**Kick-off: compact laser powder-bed metal printer**

Dental laboratories that now send out their cobalt-chrome work want to print it overnight in their own rooms. We will build them a small laser powder-bed metal printer, 60 a year.

What it must do:
- Print on a round bed at least 100 mm across and 70 mm high, in layers of 20 to 50 µm. A solid full-size block must not overload it.
- Melt at least 7 cm³ an hour at 30 µm, counted while the beam scans.
- Melt only below 0.1% oxygen, and use at most 3 l/min of argon while it does.
- Let the operator open the chamber within 10 minutes of the last layer.

Where it goes:
- It rolls through an 850 mm doorway, and is at most 900 mm deep, 1300 mm high and 300 kg.
- It runs from one 220 V, 16 A single-phase socket. There is no cooling water. Rooms are kept at 25 °C or below.
- Argon arrives at 4 to 6 bar in 6 mm tube.
- The laboratory's filter unit stands on the left. It takes 20 m³/h through two ISO 2852 clamp ends of 50.5 mm, and has an M12 signal plug.

Safety:
- Class 1 laser product to IEC 60825-1 in normal use.
- The chamber stays locked while it holds argon, also when the power fails.

Money and making:
- Aim for 40,000 euros a machine in parts and labour, with no more than 10,000 euros of special tooling for the whole product.
- We are a machining and sheet-metal shop without a foundry. Two fitters build every machine, so whatever needs aligning should be aligned on a bench, once.

# The design

**What the bed, the beam and the room demand**

1. **Bed and load.** I take a bed of 120 mm by 80 mm, which is 0.90 l. Solid cobalt-chrome of that size weighs 7.5 kg. With moving parts and seal friction I allow 400 N per lift.

2. **Beam.** At 1 m/s, 0.08 mm between tracks and 0.03 mm layers, the beam melts 2.4 mm³/s, or 8.6 cm³/h. I choose a 300 W fibre laser. It draws 1.2 kW, so 900 W becomes heat. With no water available, the module is air-cooled.

**Where powder, gas and hands go**

3. **Two barrels in line, front to back.** The build barrel is in front, near the door, and the feed barrel behind it. Side by side they would also fit. But gas must cross the blade's path, so a 40 mm deep suction hood would then stand between door and bed, in the way of the hands. In line, nozzle and hood stand right and left.

4. **A feed piston, no hopper on the blade.** Even the smallest permitted bed needs about 1 l of powder, or 5 kg, which a travelling hopper would hang on the recoater's single rail block. The feed bore is 130 mm across, and its piston's stroke 120 mm: 1.59 l, 1.76 times the build. At most 0.69 l is left over, and falls down a chute into a 1 l bottle.

5. **Everything exact hangs on one deck.** Lifts standing on the base would put every twist of the frame between plate and blade. Instead barrels, lifts, chamber and optics are fixed to a 20 mm aluminium tooling plate, which rests on four pads. The fitters align this unit on a bench.

6. **Powder in front, electrics behind.** Metal dust conducts. A 2 mm bulkhead divides the cabinet, and cables pass it in split grommets. The laser lies across the rear bay.

**Laying 0.03 mm evenly**

7. **One lift, used twice.** A 16 x 5 ball screw turns 2.16° per 0.03 mm layer. A 0.64 N m servo gives 0.64 × 2π × 0.9 / 0.005 = 724 N, against the 400 N allowed. Its brake holds the load without power. Plate, head, motor bracket, foot, saddle, arm and rod are the same in both lifts.

8. **Hot piston, cooler barrel.** The barrels are honed stainless steel, the pistons aluminium. A build piston 75 K warmer than its barrel grows 120 × 23e-6 × 75 = 0.21 mm. Its PTFE guide band has 0.24 mm of play on diameter, but swells by some 0.03 mm itself. That leaves nothing in hand, so the piston's temperature must be worked out before the play is fixed. Felt wipes the bore above an O-ring, and a pan catches what still passes.

9. **Blade.** A 144 mm silicone blade overlaps the feed bore by 7 mm a side. It travels 300 mm, over both bores to the overflow slot. The belt pulls 35 N, against an allowance of 15 N.

10. **Optics.** With a 254 mm lens, the bed's edge needs 60/254 = 0.236 rad of beam angle, or 6.8° of mirror. The mirrors turn 10° each way.

**Keeping argon in and heat out**

11. **A chamber of screwed plates.** A casting would need patterns out of a 10,000 euro budget spread over few machines, and a foundry we lack. A welded box would need machining after it has warped. Milled plates with cord seals need neither.

12. **Circulation.** A sealed blower drives 20 m³/h through 68 holes of 6 mm: 0.00556 / 0.00192 = 2.9 m/s. Fresh argon, 2 l/min, washes the roof window.

13. **Opening.** A pump blows in 10 l/min of air. The chamber holds 29 l. With full mixing it reaches 19% oxygen after 2.9 × ln(20.9/1.9) = 7 minutes. Only then does a solenoid draw the bolt. A spring holds the bolt shut, so a power cut leaves the door locked. The solenoid's back is closed: with a hand knob there, whoever screws off the roof lid could open the door on argon. Powder goes in through this door too. The feed bore's middle lies 305 mm behind the cabinet's front, and the opening of 196 by 218 mm lets the 1 l bottle through. A hatch beside the bore would be nearer, but its thumb screws would also come undone on argon, and it would need a bolt of its own.

14. **Heat.** Up to 275 W stays in the chamber. Two finned sinks shed about 12 W/K together, a rise of 23 K if they did all the work. A 50 °C switch on the roof stops the beam. In the rear bay, 180 m³/h of air carries off the laser's 900 W at a 15 K rise.

**Making 60 a year with hardly any tools**

- **Frame:** sawn 30 x 30 x 3 tube welded to an 8 mm base plate. The deck's pads are faced level after welding.
- **Chamber and lift parts:** milled from plate, with few set-ups. Inner corners are rounded for the cutter. Deck, roof and lift plates are cast tooling plate; the deck is nickel-plated against scouring.
- **Barrels, pistons, rods, build plate:** turned. The barrels' bores are honed, and the build plate is ground.
- **Cabinet:** 1.5 mm steel, laser-cut, bent and powder-coated. Two hoods slide on from front and rear.
- **Gas pipes:** bent stainless tube, with flanges welded on where two of them meet the chamber.
- **Blade and heat sinks:** lengths of extruded profile. Their dies are among the few special tools.
- **Bought:** laser, scanner motors, lens, servos, screws, rails, blower, valves, sensors, switchgear, computer, latch, locks and casters.

**Order of assembly**

1. Weld the frame, then fit door switches, casters, return pipe, bottle stand and blower.
2. On the bench, build up deck, nozzle, hood and walls, with the recoater already on the right wall. Add the chamber door.
3. Clamp in the barrels, insert the pistons, hang the lifts. Each rod finds its centre before its screw is tightened.
4. Add roof, optics and shot bolt, and lower the whole unit onto the pads.
5. Connect pipes, heat sinks, chute and bottle.
6. Fit bulkhead, gas panel, laser and backplate; wire and test.
7. Slide on the hoods, then add gas stubs, port pocket, vents and optics lid.

**Check against the brief**

- Bed 100 x 70 mm: met, 120 x 80 mm.
- Layers 20 to 50 µm: the screw turns 1.4° for the thinnest; evenness to be tested.
- Solid block: met, 724 N of thrust for an allowance of 400 N.
- 7 cm³/h: 8.6 calculated; to be tested in cobalt-chrome.
- Oxygen below 0.1%: the beam is released only under 1000 ppm; purge time to be tested with the filter connected.
- Argon 3 l/min: set to 2; the leak test must confirm that this is enough.
- Open within 10 minutes: 7 calculated for the chamber alone; to be tested. If pipes and filter mix in, they may hold about 13 l; beyond that the air pump must be larger.
- Doorway 850 mm: met, 752 mm over gas stubs and isolator knob.
- Depth 900 mm: met, 777 mm from latch to cable gland. Height 1300 mm: met, 1173 mm with the signal tower, and 8 mm more on its levelling pads.
- Mass 300 kg: estimated at 240 kg dry; to be weighed.
- One 16 A socket: met, the branches add up to 11.6 A. No water: met.
- Room at 25 °C: I estimate 43 to 47 °C at the roof; to be tested.
- Argon supply and filter connections: met, with a 6 mm push-in union, two 50.5 mm ferrules and an M12 socket. The regulator must be ordered for 6 bar at its inlet. Whether the blower, rated 40 m³/h and 40 mbar, keeps up 20 m³/h depends on the filter's pressure drop, which we must ask for.
- Class 1: to be tested. The chamber door opens the laser's interlock, and the window is filter glass.
- Locked while it holds argon, also without power: met at the door, open at the overflow bottle and at the filter's clamps. Powder goes in and prints come out through one door. A spring shuts its bolt, and only the solenoid can draw it, at 19% oxygen. But the bottle's wing nut comes undone on argon, under a mere hand valve; its clamp needs a lock that opens only with this valve shut, and then holds the valve shut until the bottle is back. The filter's two clamps have no valve before them, and need a cover that stays locked as long as the door.
- 40,000 euros and tooling limit: not costed; parts, hours and dies must be priced before release. The plate chamber, the shared lift and the air-cooled laser serve them.

**Weak spots**

- The roof has only a few degrees in hand, which the switch's tolerance may use up; then the heat sinks must be longer. A warmer room may stop a full-power build.
- Powder falls through the build plate's screw holes, and must be sucked out at each plate change.
- New piston seals mean unscrewing the piston from inside the chamber.
- The recoater rail runs almost dry, because grease would hold powder. Its life is still to be worked out.
- Powder is poured in at arm's length, over the build plate. Against cobalt dust the bottle needs a spout that reaches the feed bore; it isn't in the model yet.
- After a power cut a finished print waits inside until the power returns.

design.py (build123d, millimetres) builds the pieces and their assembly, and ends with product, the parts list, where each made piece names the folder of its shop programs. Its other words: bodies: what moves as one, the first standing still; joins: how the copies of a body hold; joints: a tree, each at 0 in the pose drawn; stops: copies that meet at the end of a range; loops: pins that close a linkage; couples: gears, screws, belts and cables; springs: their two ends; order: each copy with the way it comes from, and how far; show: about six seconds of the product at work; bends: pressed aside as the other moves; yearly: how many are made in a year; spec: the ratings, loads, sizes and flows of such a product; drives: what moves each axis; tools: tool points with their payload; harnesses: wires and cables with their ends, holds and runs, cut to length. Part 1 of 9:

FILE: design.py
"""Compact laser powder-bed metal printer: build space 120 across x 80 high, 300 W fibre laser.

x runs right from the left wall, y back from the front wall, z up from the floor. Turned, bought and repeated pieces lie about
their own axis or seat; a plate or panel that occurs once shares the cabinet's corner as its origin.
"""
import math
from collections import defaultdict
from typing import NamedTuple

from build123d import *


X, Y, Z = Vector(1, 0, 0), Vector(0, 1, 0), Vector(0, 0, 1)
ORIGIN = [(0, 0, 0)]
ADD, CUT = Mode.ADD, Mode.SUBTRACT


class Bolts(NamedTuple):
    """A screwed joint: its screws, their places on the joint face, the way they go in, and the length they clamp."""
    kind: str
    d: float
    length: float
    points: list
    way: Vector
    grip: float


def circle(diameter, count, start=0):
    """Places (u, v) evenly round a bolt circle."""
    turns = [math.radians(start + 360 * k / count) for k in range(count)]
    return [(diameter / 2 * math.cos(a), diameter / 2 * math.sin(a)) for a in turns]


def span(size, middle=0):
    return middle - size / 2, middle + size / 2


def grown(ends, by):
    return ends[0] - by, ends[1] + by


def mid(ends):
    return (ends[0] + ends[1]) / 2


def length_of(ends):
    return ends[1] - ends[0]


# ---------------------------------------------------------------- Sizes: fasteners
CAP, BUTTON, SUNK, EYE = "Cap screw", "Button screw", "Countersunk screw", "Eye bolt"
STANDARD = {CAP: "ISO4762", BUTTON: "ISO7380", SUNK: "ISO10642"}
PITCH = {3: 0.5, 4: 0.7, 5: 0.8, 6: 1, 8: 1.25, 16: 2}
CLEARANCE = {3: 3.4, 4: 4.5, 5: 5.5, 6: 6.6, 8: 9}
CAP_HEAD = {3: 5.5, 4: 7, 5: 8.5, 6: 10, 8: 13}
CAP_KEY = {3: 2.5, 4: 3, 5: 4, 6: 5, 8: 6}
FLAT_KEY = {3: 2, 4: 2.5, 5: 3, 6: 4}
PRESS, SLIP = 0.02, 0.03  # a dowel's seats are reamed so much under and over size
G18, G14 = (9.73, 0.907), (13.16, 1.337)  # pipe threads G1/8 and G1/4: diameter, pitch
M8_FINE, M12_FINE, M16_FINE, M18_FINE = (8, 1), (12, 1.5), (16, 1.5), (18, 1.5)  # proximity switches, glands, solenoid, oxygen sensors
BUFFER_STUD = 4
CLINCH_NUTS, RIVET_HOLE = {4: (5.4, 7.9), 5: (6.4, 8.7)}, {5: 7, 6: 9}  # threads in sheet (hole, body) and in the frame's tube
RIVET_HEAD, RIVET_THREAD = 1.5, 8  # depth of the countersunk head and of the bulge; length of the thread behind them
# Every screw of the lifts, the recoater, the blower, the shot bolt and the doors' pivots goes in with medium thread locker.
RING_TERMINAL, WASHER_M4, LOCK_WASHER, LOCK_WASHER_M4 = 0.8, 0.8, 0.7, 0.5  # thicknesses

# ---------------------------------------------------------------- Sizes: cabinet and frame
WIDTH, DEPTH, TOP = 690, 720, 980
SHEET, BEND = 1.5, 1.5  # panel thickness, inside bend radius
BASE_Z = (72, 80)  # base plate
SKIRT = BASE_Z[0] - SHEET
SEAM_Y = (435, 437)  # the bulkhead's edge between the two hoods
TUBE, TUBE_WALL = 30, 3  # square frame tube
SIDE_X, INNER_X = span(612, WIDTH / 2), 435  # centre lines of the lengthwise tubes
FRONT_Y, MIDDLE_Y, REAR_Y = 18, SEAM_Y[0] - TUBE / 2, 675  # centre lines of the cross tubes
SILL, TABLE_TOP, POST_TOP = BASE_Z[1] + TUBE, 505, 950
TABLE_Y = (FRONT_Y + TUBE / 2, MIDDLE_Y - TUBE / 2)
DECK_Z = (525, 545)
BED = DECK_Z[1]  # the powder's surface
DECK_EARTH_BOLTS = Bolts(CAP, 6, 12, [(438, 108, BED)], -Z, LOCK_WASHER + RING_TERMINAL)
DECK_BOLTS = Bolts(CAP, 8, 35, [(x, y, DECK_Z[0]) for x in (SIDE_X[0], INNER_X) for y in (70, 370)], -Z, 20)
RAIL_Y = (FRONT_Y - TUBE / 2, REAR_Y + TUBE / 2)
RUNNER_X, RUNNER_Y = (86, 539), grown((MIDDLE_Y, REAR_Y), 8)  # flats that the laser slides on
RUNNER_WIDTH, RUNNER_Z = 25, (SILL, SILL + 10)
BULKHEAD_BOLTS = Bolts(BUTTON, 6, 16, [(x, SEAM_Y[0], z) for x in SIDE_X for z in (160, 410, 660, 910)], -Y, 2)
PANEL_X = (SIDE_X[0] + TUBE / 2, SIDE_X[0] + TUBE / 2 + 4)  # pocket bracket
# The gas panel stands before the bulkhead, so that the lower side door opens on the feed lift; its wing faces that door
GAS_PANEL, GAS_PANEL_SPACER = 2, 20
GAS_PANEL_X, GAS_PANEL_Y, GAS_PANEL_Z = (110, 350), (362, SEAM_Y[0] - GAS_PANEL_SPACER), (116, 398)
GAS_PANEL_FACE = GAS_PANEL_Y[1] - GAS_PANEL
GAS_PANEL_BOLTS = Bolts(BUTTON, 5, 8, [(x, SEAM_Y[0], z) for x in (135, 255) for z in grown(GAS_PANEL_Z, -14)], -Y, length_of(SEAM_Y))
GAS_PANEL_NUTS = [(x, GAS_PANEL_FACE, z) for x, _, z in GAS_PANEL_BOLTS.points]
POCKET_BRACKET_BOLTS = Bolts(BUTTON, 5, 16, [(PANEL_X[0], y, SILL - TUBE / 2) for y in (80, 180)], -X, length_of(PANEL_X))

CASTERS = [(x, y) for y in span(580, DEPTH / 2) for x in span(550, WIDTH / 2)]
WHEEL, WHEEL_WIDTH, TRAIL, PAD_LIFT = 50, 29, 32, 10
LEVELLING = 8  # how far a pad lifts its wheel off the floor
CASTER_BOLTS = Bolts(BUTTON, 6, 12, [(x, y, BASE_Z[0]) for x in span(58) for y in span(58)], Z, 5)

AXIS_X, BUILD_Y, FEED_Y = 188, 158, 305  # the barrels stand in line behind the middle of the window
WALL = 15
ROOM_X, ROOM_Y, ROOM_Z = (71, 370), (43, 417), (BED, 803)
OUTER_X, OUTER_Y, ROOF_Z = grown(ROOM_X, WALL), grown(ROOM_Y, WALL), (ROOM_Z[1], ROOM_Z[1] + 20)
FRONT_WALL_X = (42, 392)
MOUTH_X, MOUTH_Z = span(196, AXIS_X), (565, 783)
CORD, CORD_GROOVE, CORD_DEPTH, CORD_CORNER = 2, 2.6, 1.5, 6
CORD_X, CORD_Y = grown(ROOM_X, 3), grown(ROOM_Y, 3)
SCREW_X, SCREW_Y = grown(ROOM_X, 8.5), grown(ROOM_Y, 8.5)
RIM = [(x, y) for x in SCREW_X for y in (65, 125, 232, 335)] + [(x, y) for y in SCREW_Y for x in (85, 175, 265, 355)]
CORNER_Z = (565, 637, 730, 785)
FLOOR_BOLTS = Bolts(CAP, 5, 25, [(x, y, BED) for x, y in RIM], Z, 14.5)
ROOF_BOLTS = Bolts(CAP, 5, 25, [(x, y, ROOF_Z[0]) for x, y in RIM], -Z, 14.5)
FRONT_WALL_BOLTS = Bolts(CAP, 5, 20, [(x, ROOM_Y[0], z) for x in SCREW_X for z in CORNER_Z], Y, 9.5)
REAR_WALL_BOLTS = [Bolts(CAP, 5, 20, [(x, SCREW_Y[1], z) for z in CORNER_Z], way, 9.5) for x, way in zip(ROOM_X, (X, -X))]
OXYGEN_PORTS = [(OUTER_X[0], 200, z) for z in (640, 775)]  # M18 x 1.5
OXYGEN_SENSORS = ("Oxygen sensor", "Trace oxygen sensor")  # one frees the door; the other, where the last air gathers, releases the laser
SHIELD_PORT, EXHAUST_PORT = (AXIS_X + 75, BUILD_Y - 30, ROOF_Z[1]), (110, 385, ROOF_Z[1])  # G1/8
EXHAUST_INTAKE = (*EXHAUST_PORT[:2], ROOF_Z[0])  # G1/8, for a filter that keeps powder out of the exhaust valve
PURGE_PORT = (101, 383, DECK_Z[0])  # G1/8: the heavy gas fills the chamber from below
AIR_PORT, AIR_PUMP_Y = (88, 350, DECK_Z[0]), 272  # G1/8: after a build, 10 l/min of air bring the 29 l back to 19% oxygen in 7 minutes
AIR_PUMP_BOLTS, AIR_PUMP_OUTLET = Bolts(BUTTON, 4, 10, [(0, y, 0) for y in span(84)], -Z, 2), (0, 32, 54)
DECK_PORTS = [PURGE_PORT, AIR_PORT]
DECK_OUTLETS = [(x, y, BED) for x, y, _ in DECK_PORTS]  # G1/8, for diffusers that let the gas out at 0.2 m/s and keep powder out of the lines
RELIEF_PORT, PRESSURE_PORT, TRIP_PORT = (170, 385, ROOF_Z[1]), (230, 385, ROOF_Z[1]), (230, 285, ROOF_Z[1])
PRESSURE_PORTS = [RELIEF_PORT, PRESSURE_PORT, TRIP_PORT]  # G1/4, open to the chamber: no filter that fume could blind lies before them
RELIEF_OUTLET = (150, 365, TOP)  # its own union for the extraction line
EYE_BOLTS = Bolts(EYE, 8, 13, [(x, y, ROOF_Z[1]) for x, y in ((120, 68), (352, 80), (285, 385))], -Z, 1.6)  # lift the process unit, on washers
LAMP_X = (95, 305)
THERMAL_AT = Vector(AXIS_X, 232, ROOF_Z[1])  # M4, for a switch that stops the beam if the roof under the scanner passes 50 C
LAMPS, LAMP_PORTS = [Pos(x, BUILD_Y, ROOF_Z[0]) for x in LAMP_X], [(x, 285, ROOF_Z[1]) for x in LAMP_X]  # M12 glands
LAMP_BOLTS = Bolts(BUTTON, 4, 10, [(0, y, 0) for y in span(170)], Z, 3)
# Beam, lamps and blower leave up to 275 W in the chamber. Two heat sinks on the right wall, bedded in thermal paste, shed 6 W/K each
# into the air that their fans draw through them: in a room of 25 C the roof settles at 43 to 47 C.
FAN_PITCH, FAN_POST = 105, 45  # a 120 fan's screws; the pillars that it stands on
SINK, SINK_BASE, SINK_Y, SINK_Z = (122, 190), 8, (117, 243), 700
FIN, FIN_TIP, FIN_HEIGHT, FIN_PITCH = 2, 1.5, 42, 7.5  # tapered, for the die's tongues
SINK_BOLTS = Bolts(CAP, 5, 16, [(x, y, 0) for x in span(FAN_PITCH) for y in (-75, 0, 75)], -Z, SINK_BASE)
FAN_POSTS = [(x, y, SINK_BASE) for x in span(FAN_PITCH) for y in span(FAN_PITCH)]

# ---------------------------------------------------------------- Sizes: chamber door
DOOR_X, DOOR_Y, DOOR_Z = (59.5, 364), (6, 26), (543, 805)
DOOR_MID, DOOR_SWING = mid(DOOR_Z), 125
PIVOT, HINGE_ROUND = (64.5, 12), 1.5
HINGE_PIN, HINGE_PIN_SEAT, HINGE_BUSH = 5, 19, (7, 15)  # the pin, its depth in the door, and its bush in the block
TONGUE_Z, NOTCH_X, HINGE_X = span(116, DOOR_MID), 74, span(10, PIVOT[0])
HINGE_Z = ((DOOR_Z[0], TONGUE_Z[0] - 1), (TONGUE_Z[1] + 1, DOOR_Z[1]))  # lower and upper block, a thrust washer from the door
# The blocks are screwed on from behind the front wall, through the upper side door. Loose, they slide 10 to the right with the open door,
# and come out through the recess
HINGE_FOOT = 5
HINGE_BOLTS = Bolts(CAP, 4, 20, [(49, OUTER_Y[0], z) for pitch in (138, 210) for z in span(pitch, DOOR_MID)], -Y, WALL)
OPEN_EDGE = Vector(PIVOT) + (Vector(NOTCH_X, DOOR_Y[0]) - Vector(PIVOT)).rotate(Axis.Z, -DOOR_SWING)  # where the open door meets its stops
DOOR_STOP = ((HINGE_X[0] - 7, HINGE_X[0]), (OPEN_EDGE.Y, OUTER_Y[0] - HINGE_FOOT), span(32))  # a pad beside each block
SILL_SEAL_Z = (528, 539)  # squeezed between deck and recess: keeps what is brushed over the sill out of the cabinet
PANE, FRAME, GLASS = (160, 190), (220, 250, 5), (180, 210, 6)
FRAME_CHAMFER, PANE_GASKET = 0.8, 1.5  # the gaskets are squeezed to 1.2
FRAME_BOLTS = Bolts(SUNK, 5, 16, [(AXIS_X + 100 * i, DOOR_Y[0], DOOR_MID + 115 * k) for i in (-1, 0, 1) for k in (-1, 0, 1) if i or k], Y,
                    FRAME[2])
GASKET, GASKET_DEPTH = 6, 2.3  # silicone sponge cord, squeezed 28%
GASKET_PATH = (grown(MOUTH_X, 11), grown(MOUTH_Z, 11), 20)
# A pin on the lever works a slot in the pawl's tail. Shut, it stands past dead centre, so that the door's load holds the lever on its heel.
LATCH_X, LATCH_SWING, LATCH_CRANK, OVER_CENTRE = 331, 90, 12, 6
LATCH_PIVOT, PAWL_PIVOT = Vector(LATCH_X, -21.5, 657), Vector(LATCH_X, -21.5, 672)
LATCH_PIN, CRANK_PIN, LATCH_FORK = 4, 3, 9
CRANK_RISE = math.degrees(math.asin(LATCH_CRANK / (PAWL_PIVOT - LATCH_PIVOT).length)) + OVER_CENTRE
CRANK_AT, CRANK_OPEN = (LATCH_PIVOT + (Y * LATCH_CRANK).rotate(Axis.X, CRANK_RISE - turn) for turn in (0, LATCH_SWING))
PAWL_SLOT_WAY = (CRANK_AT - PAWL_PIVOT).normalized()
KEEPER_Z, KEEPER_SLOT = (684, 706), ((311, 355), (678, 710))
LATCH_BOLTS = Bolts(CAP, 5, 20, [(LATCH_X, DOOR_Y[0], z) for z in (630, 642)], -Y, 14)
KEEPER_SEAT = (11, 6.5)  # its screws are sunk into the wall, on sealing washers, clear of the rail's cover
KEEPER_BOLTS = Bolts(CAP, 5, 20, [(x, OUTER_Y[0], mid(KEEPER_Z)) for x in span(18, LATCH_X)], -Y, WALL - KEEPER_SEAT[1] + 1)
SWITCH_X, SWITCH_Z, SWITCH_HEIGHT = (366, 382), (763.5, 795), 16

# ---------------------------------------------------------------- Sizes: interlocks and the door's shot bolt
SWITCH_BOLTS = Bolts(BUTTON, 3, 10, [(-3.5, y, 0) for y in span(20)], -Z, 3)  # through the case, under its cover
SWITCH_COVER, SWITCH_WELL = 2, 6.5
SWITCH_GAP, MAGNET_SEAT = 2, 10.1
MAGNET_AT = (DOOR_X[1], mid(DOOR_Y) + 2, mid(SWITCH_Z))
FRONT_SWITCH_AT, SWITCH_TAB = Vector(590, TABLE_Y[0], 385), 5  # behind the front door, on a tab of the frame
SWITCH_TAB_REACH = SIDE_X[1] - FRONT_SWITCH_AT.X
SIDE_SWITCH_Y, SIDE_SWITCH_Z = (365, 130), TABLE_TOP - TUBE - SWITCH_TAB_REACH  # left and right, on like tabs under the table
MAGNET_SPACER = SIDE_X[0] - FRONT_SWITCH_AT.Y  # they stand back so far to let the hood's flanges pass
GUARD_DOORS = {"Front door": "front", "Right door": "right", "Lower side door": "side"}  # all that open on the lifts, and their switches
BOLT_AT = Vector(320, OUTER_Y[0] + 5.5, ROOF_Z[1])  # it passes down through roof and front wall, outside their seals
BOLT, BOLT_LENGTH, BOLT_STROKE, BOLT_GUIDE, BOLT_PASSAGE, BOLT_PLAY, BOLT_THREAD = 6, 52, 6, 6.3, 7, 0.5, 3
STUD_AT = Vector(BOLT_AT.X, DOOR_Y[1], 780)  # on the door's back; the bolt drops behind its head
STUD_HEAD, STUD_NECK, STUD_LIP, STUD_THREAD, STUD_KEY, STUD_POCKET = 18, 8, 3, 8, 4, 22
STUD_PILOT = (STUD_KEY + 0.1, STUD_KEY + 1)  # drilled for the broach: diameter and depth
STUD_HEIGHT = BOLT_AT.Y + BOLT / 2 + BOLT_PLAY + STUD_LIP - STUD_AT.Y
STUD_RAMP, BOLT_RAMP = 2.5, 2.2  # the closing door lifts the bolt over the stud's head
BOLT_TOP = STUD_AT.Z + STUD_NECK / 2 + BOLT_PLAY + BOLT_LENGTH  # locked
BOLT_COLLAR, BOLT_HOUSING, SOLENOID_NOSE, ARMATURE_Z = (12, 3), 45, 10, (14, 40)
BOLT_HOUSING_Y, BOLT_SENSOR_Z = (-10.5, 18.5), 14  # the sensor sees the collar once the bolt is home
PULL_ROD = BOLT_AT.Z + BOLT_HOUSING - BOLT_TOP - BOLT_COLLAR[1]  # from the solenoid's shoulder to the collar
SPRING, SPRING_WIRE, SPRING_COILS, SPRING_FREE = 9, 0.6, 8, 27
SPRING_FITTED = PULL_ROD - SOLENOID_NOSE  # it holds the bolt down with 2.4 N, and with 4.0 N when this is drawn
BOLT_HOUSING_HOLE = 5.5  # the housing floats 0.75 each way, and is screwed tight with the bolt down in its guide
BOLT_HOUSING_BOLTS = Bolts(CAP, 4, 55, [(x, mid(BOLT_HOUSING_Y), 0) for x in span(36)], -Z, BOLT_HOUSING + WASHER_M4)

# ---------------------------------------------------------------- Sizes: barrels and lifts, each about its barrel's axis
BUILD_BORE, FEED_BORE, BARREL_WALL = 120, 130, 6
BARREL_PLAY, BARREL_NIP = 0.2, 0.3  # in the deck; the ring stops so far short of the deck, and so clamps the collar
BARREL_LEAD = (0.8, 3)  # at the rim: for new seals a piston is screwed off its rod and put back from inside the chamber
BUILD_HEIGHT, PLATE_RISE = 80, 8  # the plate rises above the deck to be lifted off, and to make up for regrinding
BUILD_STROKE, FEED_STROKE = PLATE_RISE + BUILD_HEIGHT + 2, 120  # the last layer lies 1 above the limit switch
PLATE, PISTON = 15, 45  # thickness of the plate, height of the piston under it
PISTON_Z = BED - PLATE - PISTON  # the piston's underside with its plate flush with the deck
BAND, BAND_Z, PISTON_SEAL_Z, WIPER = 1.5, (6, 16), 26, 6  # guide band, O-ring and felt on the piston
BAND_PLAY, PLATE_GAP = 0.12, 0.3  # a side: piston and band may run 75 K warmer than the barrel
PLATE_PILOT, PILOT_PLAY = (40, 2.5), 0.05  # the spigot on the piston that centres the plate
PLATE_BOLTS = Bolts(CAP, 5, 16, [(x, y, 0) for x, y in circle(90, 3, 90)], -Z, 6)
INSERT, INSERT_LENGTH, INSERT_HOLE = 8, 8, 24  # steel threads in the build piston: powder falls through them, and is sucked out below
INSERTS = [(x, y, PISTON) for x, y, _ in PLATE_BOLTS.points]
ROD, ROD_SEAT, ROD_THREAD, ROD_FLATS, ROD_FLATS_Z = 30, 20, 16, 27, (20, 40)
ROD_FLOAT = 0.5  # a side: the rod's foot finds its place under the piston before its screw is tightened, from below
PAN_ROOM = 5  # under the piston at its lowest: what passes the seals stays on a pan, off screws and rails
PAN_BOLTS = {bore: Bolts(BUTTON, 3, 6, [(x, y, 0) for x, y in circle(bore + 6.5, 4, 45)], Z, SHEET) for bore in (BUILD_BORE, FEED_BORE)}
BARREL_FLANGE, COLLAR, BARREL_SEAL_Z = 12, (2.5, 4), -10.3  # clamp ring; the collar's ledge and height; O-ring in the deck
BARREL_BOLTS = {bore: Bolts(CAP, 6, 25, [(x, y, DECK_Z[0] - BED) for x, y in circle(bore + 36, 4, 45)], Z, BARREL_FLANGE)
                for bore in (BUILD_BORE, FEED_BORE)}
RAIL_WIDTH, RAIL_HEIGHT, BLOCK_WIDTH, BUFFER, LEAD = 15, 16, 32, 15, 5
LIFT_THRUST = round(640 * 2 * math.pi * 0.9 / LEAD)  # N, from 0.64 N m
SCREW_AT, LIFT_X, LIFT_WIDTH = 108, (160, 175), 144  # ball screw and back plate
LIFT_Z = (90, DECK_Z[0] - 12)
SADDLE_X = (LIFT_X[0] - RAIL_HEIGHT - 12, LIFT_X[0] - RAIL_HEIGHT)
SADDLE_TOP_STOP, SADDLE_HEIGHT, ARM = 239, 96, 30  # the saddle's underside at the top of its stroke; the arm's thickness
LIFT_MOTOR, LIFT_SHAFT = 128, 30  # lengths: the motor draws its shaft out of the bracket with 5 to spare under the deck
BRACKET_Z = (SADDLE_TOP_STOP + ARM + BUFFER, DECK_Z[0] - LIFT_MOTOR - LIFT_SHAFT - 5)
FOOT_Z = (LIFT_Z[0], SADDLE_TOP_STOP - FEED_STROKE - BUFFER)
SHOULDER_Z = BRACKET_Z[0] - 8  # where the ball screw bears on its fixed bearing
LIFT_RAIL, LIFT_RAIL_Z, LIFT_RAIL_Y, LIFT_BLOCK_Z = 230, 227, span(104), (22, 74)
RAIL_SHOULDER = ((LIFT_X[0] - 3, LIFT_X[0]), (-LIFT_WIDTH / 2, LIFT_RAIL_Y[0] - RAIL_WIDTH / 2))  # the front rail is the datum
NUT_SEAT, FIXED_SEAT, COUPLING_ROOM, LIFT_SPIGOT = 28, 36, 42, 50  # ball nut 16, FK 12, the coupling, servo 60
FOOT_SEAT, FOOT_BORE = 26, 22  # bearing 6000, which floats
NIPPLE_WAY = Vector(*circle(2, 1, 247.5)[0])  # between two screws of the ball nut
NIPPLE_EXTENSION = 20  # brings the angled nipple out from under the arm
LIFT_DOWEL, LIFT_DOWELS = 6, [(205, y, LIFT_Z[1]) for y in span(80)]
JOINT_DOWEL, JOINT_DOWEL_LENGTH = 5, 12  # head on plate, and arm on saddle
HEAD_DOWELS, ARM_DOWELS = [(mid(LIFT_X), y, LIFT_Z[1]) for y in span(80)], [(SADDLE_X[0], y, 20) for y in span(32)]
SADDLE_LEDGE = ((SADDLE_X[1], SADDLE_X[1] + 2), (-LIFT_WIDTH / 2, LIFT_RAIL_Y[0] - BLOCK_WIDTH / 2))  # bears on the datum rail's blocks
LIFT_RAIL_BOLTS = Bolts(CAP, 3, 12, [(40 * k - 100, 0, 0) for k in range(6)], -Z, 5.5)
LIFT_BLOCK_BOLTS = Bolts(CAP, 3, 12, [(x, y, RAIL_HEIGHT) for x in span(20) for y in span(25)], -Z, 8.5)
ARM_BOLTS = Bolts(CAP, 6, 20, [(SADDLE_X[0], y, z) for y in span(54) for z in span(16, ARM / 2)], -X, 5.5)
NUT_BOLTS = Bolts(CAP, 5, 16, [(x, y, 0) for x, y in circle(38, 8) if abs(y) > 1], Z, 10)  # ball nut 16
ROD_BOLTS = Bolts(CAP, 8, 25, [(0, 0, ARM - 8)], Z, 13)
BEARING_BOLTS = Bolts(CAP, 4, 16, [(x, y, 0) for x, y in circle(44, 4, 45)], Z, 6)  # FK 12
LIFT_MOTOR_BOLTS = Bolts(CAP, 5, 16, [(x, y, 0) for x, y in circle(70, 4, 45)], Z, 6.5)  # servo 60
BRACKET_BOLTS = Bolts(CAP, 6, 25, [(LIFT_X[0], y, z) for y in span(40) for z in grown(BRACKET_Z, -14)], -X, 15)
FOOT_BOLTS = Bolts(CAP, 6, 25, [(LIFT_X[0], y, mid(FOOT_Z)) for y in span(28)], -X, 15)
RIB_BOLTS = Bolts(CAP, 6, 20, [(LIFT_X[1], 0, z) for z in (215, 395, 490)], X, 8.5)
HEAD_BOLTS = Bolts(CAP, 6, 20, [(mid(LIFT_X), y, LIFT_Z[1]) for y in (-58, -22, 22, 58)] + [(205, 0, LIFT_Z[1])], -Z, 5.5)
HANGER_BOLTS = Bolts(CAP, 6, 25, [(x, y, DECK_Z[0]) for x in (150, 205) for y in span(116)], Z, 12)
COUPLING_BOLTS = Bolts(CAP, 3, 10, [(0.5, 10.5, z) for z in (6, 29)], X, 4.5)
LIMIT_Y = 15
MOTOR_LEAD_Y, MOTOR_LEAD_Z = 35.5, (444, 476)  # where the power and the encoder lead leave the lift motor


def limit_levels(stroke):
    """Heights of a lift's lower and upper limit switch, which see the edges of the saddle's bridge."""
    return SADDLE_TOP_STOP - stroke + 1, SADDLE_TOP_STOP + ARM - 1


def barrel_length(stroke):
    """For so much of the stroke as lies under the deck."""
    return stroke + PLATE + PISTON + PAN_ROOM


# ---------------------------------------------------------------- Sizes: recoater, on the right wall
SWEEP, PARK_Y, GUIDE_Z, GUIDE = 300, 380, 650, 370
GUIDE_BOLTS = Bolts(CAP, 3, 12, [(40 * k - 160, 0, 0) for k in range(9)], -Z, 5.5)
GUIDE_DOWEL = 4  # the rail lies on two pins, parallel to the deck
GUIDE_DOWELS = [(ROOM_X[1], y, GUIDE_Z - (RAIL_WIDTH + GUIDE_DOWEL) / 2) for y in span(280, mid(ROOM_Y))]
GUIDE_BLOCK_BOLTS = Bolts(CAP, 3, 12, [(x, y, RAIL_HEIGHT) for x in span(25) for y in span(25)], -Z, 8.5)
CARRIAGE_X, CARRIAGE_Y = (ROOM_X[1] - RAIL_HEIGHT - 12, ROOM_X[1] - RAIL_HEIGHT), span(44, PARK_Y)
BELT_PITCH, PULLEY_TEETH, BELT, BELT_X = 3, 18, 1.4, (352, 361)  # 3M belt, 9 wide, 248 teeth
PULLEY = round(BELT_PITCH * PULLEY_TEETH / math.pi - 0.76, 2)
RECOATER_PULL = round(320 * 2 * math.pi * 0.95 / (BELT_PITCH * PULLEY_TEETH))  # N, from 0.32 N m
PULLEY_Z, IDLER_Y, PULLEY_Y = 690, 55, 400
BELT_RUN_Z = (PULLEY_Z - PULLEY / 2 - BELT, PULLEY_Z - PULLEY / 2)
BELT_CLAMP_BOLTS = Bolts(CAP, 3, 10, [(CARRIAGE_X[0] + 4.5, y, BELT_RUN_Z[1]) for y in span(8, PARK_Y)], -Z, 4)
TOOTH_GROOVE, TOOTH_GROOVES = (2, 1.2), [PARK_Y + BELT_PITCH * k for k in range(-2, 3)]  # the clamp takes five of the belt's teeth
RECOATER_SPIGOT, MOTOR_SEAL_SEAT, IDLER_STUD = 30, 34.2, 4
RECOATER_MOTOR_BOLTS = Bolts(CAP, 4, 12, [(x, y, 0) for x, y in circle(46, 4, 45)], Z, 5)  # servo 40
TENSIONER_X = (ROOM_X[1] - 7, ROOM_X[1])
TENSIONER_BOLTS = Bolts(BUTTON, 4, 16, [(ROOM_X[1], y, PULLEY_Z + 21) for y in (66, 90)], X, 7)
COVER_X, COVER_Z = 331, (622, 745)
BRUSH_X, BRUSH_Z, BRUSH_BACK, BRISTLES = (COVER_X + SHEET, ROOM_X[1]), 630, 5, 1.5  # two strip brushes shut the cover below
COVER_BOLTS = Bolts(BUTTON, 4, 8, [(ROOM_X[1], y, COVER_Z[1] + 11) for y in (80, 230, 380)], X, SHEET)
BLADE_X, BLADE_Y, BLADE_Z = span(144, AXIS_X), span(3, PARK_Y - 4), (BED + 0.05, BED + 11.05)
# The blade hangs by its bead in a groove of the holder. The strip is screwed down on the holder's ledge, metal to metal, and nips the 4
# under the bead by 0.2 to 1.0 over the profile's tolerance (ISO 3302-1 E2). The rubber swells into the groove and the room beside its
# stop; the lip grows by 0.6 at most, evenly, and the jack screws lift it by 0.8.
BLADE_NIP, BLADE_STOP, LEDGE_Z, STRIP = 0.6, 1, (BED + 12, BED + 26), 4
BEAD, BEAD_GROOVE, BEAD_Z = 1.5, 2, (BLADE_Z[1] - 4, BLADE_Z[1])
CHEEK_Y, CHEEK_Z = (BLADE_Y[0] - 14, BLADE_Y[1] + 10), (BED + 0.5, BED + 36)  # they keep the heap from running off the blade's ends
CHEEK_BOLTS = [Bolts(BUTTON, 3, 6, [(x, BLADE_Y[1] + 5, BED + z) for z in (12, 30)], way, SHEET) for x, way in zip(BLADE_X, (X, -X))]
HOLDER_Y, BEAM_Z = (BLADE_Y[1], BLADE_Y[1] + 10), (594, 618)
BEAM_Y = (HOLDER_Y[1], HOLDER_Y[1] + 16)
BEAM_BOLTS = Bolts(CAP, 5, 20, [(CARRIAGE_X[0], mid(BEAM_Y), z) for z in grown(BEAM_Z, -6)], -X, 6.5)
HOLDER_BOLTS = Bolts(CAP, 5, 20, [(x, BEAM_Y[0], mid(BEAM_Z)) for x in span(90, AXIS_X)], Y, 10)
STRIP_BOLTS = Bolts(BUTTON, 4, 16, [(AXIS_X + 36 * k - 54, BLADE_Y[0] + BLADE_NIP, LEDGE_Z[0] + 5) for k in range(4)], Y, STRIP)
JACK, JACKS = 5, [(x, mid(BEAM_Y), BEAM_Z[1] + 12) for x in span(124, AXIS_X)]  # set screws that level the blade
HOLDER_FOOT, HOLDER_RELIEF, LEVELLING_HOLE = BED + 3, 4, 6.6
RECOATER_BUFFERS = [((mid(CARRIAGE_X), y, GUIDE_Z), way) for y, way in zip(ROOM_Y, (Y, -Y))]
HOME_SWITCH = (CARRIAGE_X[1] + 1, PARK_Y - 2, 622)

# ---------------------------------------------------------------- Sizes: optics, about the beam's axis
WORKING_DISTANCE, LENS = 290, 37
STAND, SCANNER_SIDE, SCANNER = BED + WORKING_DISTANCE + LENS - ROOF_Z[1], 116, 64
BEAM_LEVEL, MIRROR_GAP, GALVO_SEAT, MIRROR_SWING = 30, 16, 34, 10  # above the block's underside; mirror to mirror; mirror to flange
ROOF_GLASS, ROOF_GLASS_THICK, GLASS_RING, GLASS_GAP = 70, 5, (62, 2), 0.3
ROOF_APERTURE, GLASS_SEAT, SHROUD_MOUTH, SHROUD = 58, ROOF_GLASS + 0.5, 66, 16
SHIELD_FEED, SHIELD_LEVEL = Vector(SHIELD_PORT[0] - AXIS_X, SHIELD_PORT[1] - BUILD_Y), 9  # the gas comes down here and turns inward so deep
SHIELD_DROP, SHIELD_LUG, SHIELD_PLUG, SHIELD_PLUG_DEPTH = 6, 22, 6, 7.5
LENS_ROOM, LENS_THREAD, LENS_SEAT, MIRROR_ROOM = 92, (85, 1), 10, 56
GALVO_BODY, BEAM_BORE, COLLIMATOR_SPIGOT = 22, 16, 25
SHROUD_BOLTS = Bolts(CAP, 4, 16, [(x, y, 0) for x, y in circle(88, 4, 45)], Z, 9)
STAND_BOLTS = Bolts(CAP, 6, 50, [(x, y, 0) for x in span(96) for y in span(96)], -Z, 40)
STAND_DOWEL, STAND_DOWELS, SCANNER_DOWELS = 5, [(x, 0, 0) for x in span(104)], [(0, y, 0) for y in span(104)]
SCANNER_BOLTS = Bolts(CAP, 5, 70, [(x, y, 0) for x in span(60) for y in span(102)], -Z, 58)
GALVO_BOLTS = Bolts(CAP, 3, 10, [(x, 0, GALVO_SEAT) for x in span(34)], -Z, 4)
COLLIMATOR_BOLTS = Bolts(CAP, 4, 12, [(x, y, 0) for x, y in circle(44, 4, 45)], -Z, 6)
COLLIMATOR_AT = Vector(AXIS_X + SCANNER_SIDE / 2, BUILD_Y + MIRROR_GAP, ROOF_Z[1] + STAND + BEAM_LEVEL)
REST_AT = COLLIMATOR_AT + X * 90
REST_BOLTS = Bolts(CAP, 5, 20, [(REST_AT.X, y, ROOF_Z[1]) for y in span(78, REST_AT.Y)], -Z, 10)
CRADLE, CAP_BOLTS = 54, Bolts(CAP, 5, 30, [(0, y, 0) for y in span(42)], -Z, 21)  # cap over a 32 pipe or barrel

# ---------------------------------------------------------------- Sizes: gas circuit and overflow
PIPE, PIPE_WALL, PIPE_BEND = 32, 2, 48
PIPE_BORE, PIPE_SOCKET, FLANGE_RING = PIPE - 2 * PIPE_WALL, PIPE + 0.2, (34, 2)
FERRULE, FERRULE_BORE, FERRULE_GROOVE = 50.5, 22.1, (43.5, 2.5)  # ISO 2852 clamp ferrule; the circle and width of its gasket groove
STUB_Y, STUB_Z, STUB_OUT, STUB_FLANGE = (58, 172), 336, 36, 82  # return from the filter, outlet to it
STUB_BOLTS = Bolts(BUTTON, 4, 6, [(x, y, 0) for x, y in circle(68, 3)], Z, SHEET)  # from inside
STUB_LUG = SHEET + WASHER_M4 + LOCK_WASHER_M4  # the first screw takes a ring terminal, on two washers
STUB_EARTH_BOLTS = Bolts(BUTTON, 4, 8, STUB_BOLTS.points[:1], Z, STUB_LUG + RING_TERMINAL)
SLEEVE_X, SLEEVE = 23, 38  # middle and length of the hose between stub and pipe
OUTLET_AT, INLET_AT = (92, STUB_Y[1], DECK_Z[0]), (OUTER_X[1], STUB_Y[1], BED + 23)
PIPE_FLANGE_BOLTS = Bolts(CAP, 5, 16, [(x, 0, 0) for x in span(56)], -Z, 8)
BLOWER_AT, BLOWER_OFFSET, BLOWER_MOUTHS = Vector(545, STUB_Y[1], 160), 55, (44, 100)  # inlet and outlet from its middle
BLOWER_BOLTS = Bolts(BUTTON, 6, 12, [(x, y, BASE_Z[1] - BLOWER_AT.Z) for x in span(150) for y in (40, 95)], -Z, 5)
PIPE_END_X, DROP_X, RISE_X = SLEEVE_X + 1, 96, BLOWER_AT.X - BLOWER_OFFSET  # the pipes' corners
OUTLET_WAY = [(*OUTLET_AT[:2], DECK_Z[0] - 3), (*OUTLET_AT[:2], STUB_Z), (PIPE_END_X, STUB_Y[1], STUB_Z)]
RETURN_WAY = [(PIPE_END_X, STUB_Y[0], STUB_Z), (DROP_X, STUB_Y[0], STUB_Z), (DROP_X, STUB_Y[0], BLOWER_AT.Z),
              (BLOWER_AT.X, STUB_Y[0], BLOWER_AT.Z), BLOWER_AT - Y * (BLOWER_MOUTHS[0] + 2)]
SUPPLY_WAY = [(OUTER_X[1] + 3, *INLET_AT[1:]), (RISE_X, *INLET_AT[1:]), (RISE_X, BLOWER_AT.Y, BLOWER_AT.Z + BLOWER_MOUTHS[1] + 2)]
FLOW_PORT, FLOW_BOSS, FLOW_SEAT = Vector(RISE_X + PIPE / 2, BLOWER_AT.Y, 400), 12, 12  # G1/8 in the rising pipe
PIPE_SADDLE_AT = Vector(290, STUB_Y[0], BLOWER_AT.Z)  # left of the way of the build lift's saddle
PIPE_SADDLE_BOLTS = Bolts(BUTTON, 6, 20, [(PIPE_SADDLE_AT.X, y, BASE_Z[1]) for y in span(24, PIPE_SADDLE_AT.Y)], Z, 8)
PIPE_EARTH_AT, EARTH_CLAMP, EARTH_STRAP = PIPE_SADDLE_AT + X * 110, 16, 0.4
NOZZLE_X, SUCTION_X, DUCT_Y, DUCT_Z = (272, ROOM_X[1]), (ROOM_X[0], 111), span(150, BUILD_Y), (BED, BED + 45)
# The flow sensor holds the blower at 20 m3/h. A slit of 0.6 of the inlet's area spreads that over the nozzle's width; it leaves the holes
# at 2.9 m/s and crosses the bed at 1.5 m/s.
JET, JET_PITCH, JET_ROWS, JET_COLUMNS, JET_Z = 6, 7.5, 4, 17, BED + 10
BAFFLE_X, BAFFLE_SLIT, PLENUM_Z = (326, 332), 3, DUCT_Z[1] - 5  # the baffle hangs from the ceiling
SUCTION_MOUTH = (span(120, BUILD_Y), (BED + 12, BED + 36), 6.5)  # over a sill that keeps spilt powder out
NOZZLE_BOLTS = Bolts(CAP, 4, 50, [(x, y, BED) for x in grown(NOZZLE_X, -12) for y in grown(DUCT_Y, -5.5)], -Z, 40.5)
SUCTION_BOLTS = Bolts(CAP, 4, 50, [(mid(SUCTION_X), y, BED) for y in grown(DUCT_Y, -5.5)], -Z, 40.5)
SLOT_X, SLOT_Y = span(152, AXIS_X), (54, 80)  # overflow slot
CHUTE_Z, CHUTE_FLOOR = (415, DECK_Z[0] - 5.2), 40  # under a flange of 4 and a gasket squeezed to 1.2
CHUTE_BOLTS = Bolts(CAP, 5, 16, [(x, y, DECK_Z[0]) for x in grown(SLOT_X, 13) for y in span(22, mid(SLOT_Y))], Z, 5.2)
CLAMP_BOLTS = Bolts(CAP, 6, 20, [(38, -1, 0)], -Y, 10)  # one through each half, into the other
CLAMP_Z = (387, 326)  # clamp joints above and below the overflow valve
BOTTLE, BOTTLE_HEIGHT = 115, 135  # 1 l, for a surplus of 0.69 l at most
BOTTLE_STAND_Z, BOTTLE_STAND = CLAMP_Z[1] - 0.5 - BOTTLE_HEIGHT - 5, 3  # unclamped, the bottle sinks 5 onto its stand and slides out forward
BOTTLE_STAND_Y = mid(SLOT_Y) + 45
BOTTLE_STAND_BOLTS = Bolts(BUTTON, 6, 10, [(x, BOTTLE_STAND_Y + 18, BASE_Z[1]) for x in span(80, AXIS_X)], -Z, BOTTLE_STAND)

# ---------------------------------------------------------------- Sizes: hoods and what they carry
CORNER, HEM = 10, 22  # radius of the front corners, width of the inward flanges
HEM_SETBACK = 50  # the lower flanges leave the corners free for the brake's punch
FRONT_SKIRT_BOLTS = Bolts(BUTTON, 5, 8, [(x, 13, BASE_Z[0]) for x in (140, WIDTH / 2, WIDTH - 140)]
                          + [(x, y, BASE_Z[0]) for x in (13, WIDTH - 13) for y in (150, 390)], Z, SHEET)
REAR_SKIRT_BOLTS = Bolts(BUTTON, 5, 8, [(x, DEPTH - 13, BASE_Z[0]) for x in (140, WIDTH / 2, WIDTH - 140)]
                         + [(x, 540, BASE_Z[0]) for x in (13, WIDTH - 13)], Z, SHEET)
SEAM_BOLTS = Bolts(BUTTON, 5, 8, [(x, SEAM_Y[0], z) for x in (13, WIDTH - 13) for z in (105, 530, 930)]
                   + [(x, SEAM_Y[0], TOP - 13) for x in span(290, WIDTH / 2)], -Y, length_of(SEAM_Y) + SHEET)
RECESS_X, RECESS_Z, RECESS, RECESS_BEVEL = (40, 387), (509, 838), 20, 53
RECESS_HOLE = ((52, 368), grown(DOOR_Z, 3))
SCREEN_AT, BEZEL, DISPLAY, SCREEN_BODY = (527, 0, 712), (260, 206, 6), (244, 190), (244, 190, 46)
SCREEN_CLAMP_BOLTS = Bolts(BUTTON, 4, 8, [(x, SCREEN_BODY[1] / 2 - 12, -SCREEN_BODY[2]) for x in span(160)], Z, SHEET)
CONTROL_X, CONTROL_Z, CONTROL = (438, 618), (524, 577), 22
CONTROLS = [(mid(CONTROL_X) + 52 * k, CONTROL, mid(CONTROL_Z)) for k in (-1, 0, 1)]  # stop button, two USB sockets: 22.3 holes
BADGE_AT, BADGE, BADGE_DEPTH = (630, 0, 928), 54, 18
TOWER_AT, TOWER, TOWER_LENS_Z, TOWER_LENS = (565, 45, TOP), 35, 90, 32
TOWER_SPIGOT, TOWER_NECK = 30, 14  # the sections screw into each other; the foot lines the hole for its lead
TOWER_BOLTS = Bolts(BUTTON, 4, 12, [(x, y, -SHEET) for x, y in circle(42, 3, 180)], -Z, 5 + SHEET)
POCKET_Y, POCKET_Z = (35, 225), (129, 270)
POCKET_BOLTS = Bolts(BUTTON, 4, 6, [(PANEL_X[0], y, 148) for y in (80, 180)], X, SHEET)
POCKET_PORTS = [(PANEL_X[0] - SHEET, y, 215) for y in (80, 130, 180)]  # filter's signal socket, argon in, exhaust
VENT, VENT_HOLE, LOUVRES, LOUVRE_PITCH = 158, 125, 11, 13.5
VENT_Y, VENT_Z = 603.5, 212.5
FRONT_VENT_Y, HIGH_VENT_Z = 244, 700  # the vents on the right
VENTS = [((0, VENT_Y, VENT_Z), -X), ((WIDTH, FRONT_VENT_Y, VENT_Z), X), ((WIDTH, VENT_Y, HIGH_VENT_Z), X)]
FAN_BOLTS = Bolts(CAP, 4, 50, [(x, y, -20) for x in span(FAN_PITCH) for y in span(FAN_PITCH)], Z, 38 + 1.5)  # fan and guard
ROOF_FANS = [(x, 325, TOP) for x in (350, 530)]
ENABLING_AT = (WIDTH, 50, 690)  # round the corner from the screen: jogging with a door open takes both hands
OPTICS_X, OPTICS_Y, LID_LAP = (75, 465), (60, 225), 16  # the opening in the roof that the scan head lifts out through
LID_BOLTS = Bolts(BUTTON, 4, 6, [(x, y, TOP) for x in (OPTICS_X[0], mid(OPTICS_X), OPTICS_X[1]) for y in grown(OPTICS_Y, LID_LAP / 2)], -Z, SHEET)
ISOLATOR_AT, MAINS_AT = (WIDTH, VENT_Y, 880), (660, DEPTH, 470)
ISOLATOR_BOLTS = Bolts(BUTTON, 4, 10, [(x, y, -SHEET) for x in span(58) for y in span(58)], -Z, 4 + SHEET)


class Door(NamedTuple):
    """A service door: the middle of its hinged edge, the way to its locked edge, the way it faces, its size, and the lock's distance from that edge."""
    at: tuple
    along: Vector
    out: Vector
    width: float
    height: float
    lock: float


DOORS = {"Front door": Door((86, 0, 275), X, -Y, 526, 292, 50),
         "Upper side door": Door((0, 399, 719), -Y, -X, 310, 238, 43),
         "Lower side door": Door((0, 249, 331), Y, -X, 150, 458, 51),
         "Right door": Door((WIDTH, 399, 584), -Y, X, 310, 508, 43),
         "Rear door": Door((62, DEPTH, 525), X, Y, 566, 816, 50)}
FRONT_HOOD_DOORS = list(DOORS)[:4]
# Rear bay: air comes in through four mats, passes the electrics, and the laser's fans blow it out through a duct: 180 m3/h take 900 W at 15 K.
# Front bay: two roof fans blow room air over scan head, chamber and heat sinks, to leave on the right: 180 m3/h take 450 W at 7.5 K.
DOOR_VENTS = {"Rear door": [(x, DEPTH, 800) for x in span(180, WIDTH / 2)],
              "Right door": [(WIDTH, FRONT_VENT_Y, z) for z in (HIGH_VENT_Z, 520)]}
DOOR_STRAP_Z = dict(zip(DOORS, (275, 735, 360, 690, 525)))  # where an earth wire crosses each hinge
DOOR_GAP, DOOR_RETURN, DOOR_PIVOT, PIVOT_HOLE, SERVICE_SWING = 2.5, 15, 7, 6.2, 107
DOOR_SEAL, DOOR_SEAL_Z = (3.5, 1.5), (0.5, 8.5)  # a wedge of sponge, thin edge first, keeps metal dust out of the gap
PIVOT_WASHERS, PIVOT_SHOULDER = {"Lower pivot washer": 2.4, "Upper pivot washer": 1}, 5.5  # 1.5 of end play takes coat and folding
CAM_DEPTH, CAM_RAMP = DOOR_RETURN + SHEET + 0.3, (5, 1.5)  # the cam clears the coats, and its edges draw the door in
LOCK, LOCK_HOLE, LOCK_AXIS = (30, 91), (24.5, 80.5), 17
LOCK_BOLTS = Bolts(BUTTON, 4, 8, [(0, -20, -12)], Z, 2)
CAM_BOLTS = Bolts(BUTTON, 4, 6, [(0, LOCK_AXIS, -CAM_DEPTH - 3)], Z, 0)

# ---------------------------------------------------------------- Sizes: laser, gas panel and electrics
# The laser lies across the rear bay, and slides out through the rear door. Its air goes in on the left and out on the right.
LASER_X, LASER_Y, LASER_Z = grown(RUNNER_X, -9), (SEAM_Y[1] + 4, SEAM_Y[1] + 260), (RUNNER_Z[1], RUNNER_Z[1] + 148)
LASER_SUPPLY = ((215, 515), (612, LASER_Y[1]), (LASER_Z[1], LASER_Z[1] + 41))  # its mains unit, on the lid
LASER_BOLTS = Bolts(BUTTON, 6, 12, [(x, y, LASER_Z[0]) for y in (REAR_Y, 470) for x in RUNNER_X][:3], -Z, 5)

LASER_PORTS = {"fibre": Vector(LASER_X[1], 675, 232), "mains": Vector(493, LASER_SUPPLY[1][0], 295),
               "control": Vector(182, 620, LASER_Z[1]), "interlock": Vector(387, 575, LASER_Z[1])}
LASER_SOCKET, FIBRE_BOOT = 6, 14  # how far they stand out
AIR_SEAL, AIR_SLOT, AIR_SLOT_PITCH, AIR_SLOTS = 4, (6, 76), 9, 23  # sponge on the laser's end; the slots in the hood
AIR_X, AIR_Y, AIR_Z = (LASER_X[1] + 0.7 * AIR_SEAL, WIDTH - SHEET), (445, 660), (130, 218)  # the duct between them
# The fibre is 3 m long and fast to laser and plug. What is over lies in a flat coil on a tray. It may be bent to 80 radius.
FIBRE, FIBRE_BEND = 6, 100
COIL_RADII, COIL_TIES, COIL_STEP = (135, 110), 11, 81  # outer and inner; degrees from tie to tie
COIL_AT = Vector(608, 250, LASER_PORTS["fibre"].Z + COIL_RADII[0])
FIBRE_TRAY_X, FIBRE_TRAY_TAB = (COIL_AT.X + FIBRE / 2, COIL_AT.X + FIBRE / 2 + 3), (310, 410)
FIBRE_TRAY_BOLTS = Bolts(BUTTON, 4, 8, [(FIBRE_TRAY_X[1] - 20, SEAM_Y[0], z) for z in grown(FIBRE_TRAY_TAB, -15)], Y, length_of(FIBRE_TRAY_X))


def on_coil(tie, spread=1):
    """The middle of the coiled fibre, so many ties from its lowest point."""
    radius = COIL_RADII[0] + length_of(COIL_RADII) * tie / (COIL_TIES - 1)
    return COIL_AT - (Z * radius * spread).rotate(Axis.X, -COIL_STEP * tie)


# At the regulator's most, 1 bar, the purge valve's seat of 1 passes 13 l/min. The exhaust's filter, 6 bore and 6 seat let that out at
# 24 mbar, and at 33 with all the window gas as well, under the relief valve's 50. At 70 the pressure switch cuts off argon and air.
FEED_HOSE, EXHAUST_HOSE, RELIEF_VALVE = 6, 8, 38  # the hoses across; the valve's height
GAS_DIAL_Y, GAS_DIALS = 386, {"Pressure regulator": 175, "Flow meter": 330}  # on the panel's wing: z
VALVE_PLACES = {"Exhaust valve": [(285, 165, 0)], "Solenoid valve": [(240, 290, -90), (168, 231, -90)]}  # on its face: x, z and turn
VALVES = {"purge": "Solenoid valve-1", "trickle": "Solenoid valve-2", "exhaust": "Exhaust valve-1"}
VALVE_PORTS = [((18, -18, 16), X), ((-18, -18, 16), -X)]
# Push-in ports and the ways they look: the inlet, then the outlets
GAS_PORTS = {"Pressure regulator": [((x, y, 0), -Z) for x, y in ((0, -28), (-11, -10), (11, -10))],
             "Flow meter": [((0, y, 0), -Z) for y in span(76)], "Solenoid valve": VALVE_PORTS, "Exhaust valve": VALVE_PORTS,
             "Air pump": [(AIR_PUMP_OUTLET, Y)]}
GAS_HOSES = dict.fromkeys(GAS_PORTS, FEED_HOSE) | {"Exhaust valve": EXHAUST_HOSE}
GAS_PORT_REACH = 8  # how far the ports stand out
GAS_UNIT_BOLTS = {name: Bolts(BUTTON, 4, 6, [(0, y, 0) for y in span(pitch)], -Z, 2)
                  for name, pitch in (("Pressure regulator", 96), ("Flow meter", 116), ("Solenoid valve", 76), ("Exhaust valve", 76))}
TIE_MOUNT, EARTH_FLANGE = 5, 2  # heights
RISER_X = 598  # the looms pass the bulkhead beside the backplate
# Plugs pass the bare holes. Split grommets then close round the bundles, and keep metal dust from the electrics: x, z and bore
GROMMET_HOLE = 40
CROSSINGS = {"fibre": (COIL_AT.X, LASER_PORTS["fibre"].Z, 8), "power": (RISER_X, 280, 8), "table": (RISER_X, 440, 25),
             "chamber": (RISER_X, 545, 19), "servo": (RISER_X + 2.5, 620, 19), "scanner": (RISER_X + 6, 765, 12)}
TRAY_X = (RISER_X + 12, RISER_X + 12 + SHEET)  # signals on its left face, mains on its right
TRAY_Y, TRAY_Z, TRAY_TABS = (SEAM_Y[1] + 8, 560), (325, 845), ((335, 405), (570, 595), (694, 738), (792, 836))
TRAY_BOLTS = Bolts(BUTTON, 4, 6, [(TRAY_X[0] + 15, SEAM_Y[1], mid(tab)) for tab in TRAY_TABS], -Y, SHEET)
BAR, BAR_X, BAR_Y, BAR_Z = 3, (425, TRAY_X[1]), (TRAY_Y[1] - 24, 704), span(44, CROSSINGS["servo"][1])  # carries the cables to the drives' plugs
BAR_BEVEL, BEVEL_WAY, BEVEL_FACES = 58.5, (X - Y).normalized(), (-X - Y).normalized()  # its corner follows the cables' bend
BEVEL_AT = Vector(BAR_X[1] + BAR - BAR_BEVEL / 2, BAR_Y[1] + BAR - BAR_BEVEL / 2, mid(BAR_Z)) + BEVEL_FACES * BAR
BAR_BOLTS = Bolts(BUTTON, 4, 10, [(TRAY_X[0], TRAY_Y[1] - 12, z) for z in grown(BAR_Z, -7)], -X, BAR + SHEET)
CABLE_BRACKET_Y, CABLE_BRACKET_Z, CABLE_BRACKET_TAB = (-145, -8), (-15, 75), (28, 75)  # before the bulkhead, from the servo cables' level
CABLE_BRACKET_BOLTS = Bolts(BUTTON, 4, 6, [(12, 0, z) for z in grown(CABLE_BRACKET_TAB, -11)], Y, SHEET)
SHELF_X, SHELF_Y, SHELF_Z, SHELF_FLANGE = (198, 574), (SEAM_Y[1], 542), 272, 26  # takes the pull of the cables that leave the terminals
SHELF_BOLTS = Bolts(BUTTON, 4, 6, [(mid(SHELF_X) + 150 * k, SEAM_Y[1], SHELF_Z + 14) for k in (-1, 0, 1)], -Y, SHEET)
LOOM_Y = 524  # the signal loom's trunks, behind the ducts
# Pairs of slots for cable ties: the way the bundle runs, the way its side of the sheet faces, and the places
TIE_SLOTS = {"Cable tray": {"servo": (Y, -X, [(TRAY_X[0], 505, mid(BAR_Z))]), "scanner": (Y, -X, [(TRAY_X[0], 510, CROSSINGS["scanner"][1])]),
                            "mains": (Z, X, [(TRAY_X[1], 490, z) for z in range(825, 344, -120)])},
             "Cable bar": {"side": (Y, -X, [(BAR_X[1], 590, mid(BAR_Z))]), "corner": (BEVEL_WAY, BEVEL_FACES, [BEVEL_AT]),
                           "plugs": (X, -Y, [(x, BAR_Y[1], mid(BAR_Z)) for x in (505, 450)])},
             "Cable shelf": {"signals": (X, Z, [(x, LOOM_Y, SHELF_Z) for x in (212, 435, 540)]),
                             "feed": (X, Z, [(563, 494, SHELF_Z)]), "power": (X, Z, [(546, 477, SHELF_Z)])},
             "Cable bracket": {"grommet": (Y, -X, [(-SHEET / 2, -65, 0)]), "riser": (Z, -X, [(-SHEET / 2, -130, 48)])},
             "Fibre tray": {k: (Y.rotate(Axis.X, -COIL_STEP * k), -X, [on_coil(k) + X * (FIBRE / 2)]) for k in range(COIL_TIES)}}
BACKPLATE_X, BACKPLATE_Y, BACKPLATE_Z = (70, 570), (SEAM_Y[1] + 12, SEAM_Y[1] + 16), (315, 950)
BACKPLATE_BOLTS = Bolts(BUTTON, 6, 12, [(x, BACKPLATE_Y[0], z) for x in grown(BACKPLATE_X, -45) for z in (325, 910)], -Y, 4)
DIN_RAIL, DIN_ROWS, WIRE_LEVEL = 420, (850, 365), 24  # wires enter their terminals so far off the plate
TIER, DOUBLE_DECKED = 14, ("Safety relay", "Signal terminals")  # these have a second tier of terminals, so much further out
DIN_BOLTS = Bolts(BUTTON, 4, 6, [(x, 0, 0) for x in (-195, 0, 195)], -Z, 1)
DUCT, DUCT_ROWS, DUCT_COLUMNS = (25, 50), (935, 765, 552, 428), grown(BACKPLATE_X, -14)  # wiring ducts: width and height
ROW_DUCT, COLUMN_DUCT, DUCT_PITCH = 440, 630, 20
DUCT_BOLTS = Bolts(BUTTON, 4, 6, [(x, 0, 0) for x in (-180, 0, 180)], -Z, 1.5)
# On the rails: width, height, depth, (x, row) of each copy, and the pitch of the terminals
DIN_UNITS = {"Main breaker": (36, 82, 70, [(510, 0)], 17.5),
             "Branch breaker": (18, 82, 70, [(480 - 20 * k, 0) for k in range(5)], 17.5),
             "Contactor": (45, 78, 86, [(365, 0), (318, 0)], 9),
             "Safety relay": (45, 90, 112, [(268, 0)], 5.5),
             "Control supply": (60, 90, 120, [(210, 0)], 7.5),
             "Scanner supply": (55, 90, 100, [(145, 0)], 7.5),
             "Terminal strip": (124, 48, 42, [(465, 1)], 6.2),
             "Signal terminals": (104, 48, 56, [(346, 1)], 5.2),
             "Circuit protector": (37, 48, 70, [(271, 1)], 5.2),
             "Earth terminals": (62, 48, 42, [(217, 1)], 6.2),
             "Mains filter": (70, 48, 76, [(147, 1)], 10)}
# Signal terminals: the first, how many, and the tier
SIGNAL_TERMINALS = {"trip": (0, 2, 0), "thermal": (6, 2, 0), "stop": (8, 4, 0), "enable": (12, 4, 0), "interlock": (16, 4, 0),
                    **{name: (4 * k, 4, 1) for k, name in enumerate(("front", "right", "side", "door"))}}
# On the plate: width, height, depth, and (x, z) of each copy
PLATE_UNITS = {"Servo drive": (42, 150, 150, [(495, 657), (440, 657), (385, 657)]),
               "Mirror driver": (54, 90, 42, [(320, 657), (255, 657)]),
               "Motion controller": (96, 150, 48, [(160, 657)]),
               "Scan card": (150, 66, 32, [(202, 488)])}
PLATE_TERMINAL_PITCH = 5  # their supply terminals look up
# The sockets on their faces: plug and place
PLUG_SIZES = {"RJ45": (14, 13), "Mini-Fit 2x3": (14, 10), "Micro-Fit 2x2": (7, 7), "Micro-Fit 2x3": (10, 7), "D-sub 25": (53, 12),
              "pluggable 3.81 2": (9, 11), "pluggable 3.81 3": (13, 11), "pluggable 3.81 4": (17, 11), "pluggable 3.81 6": (24, 11)}
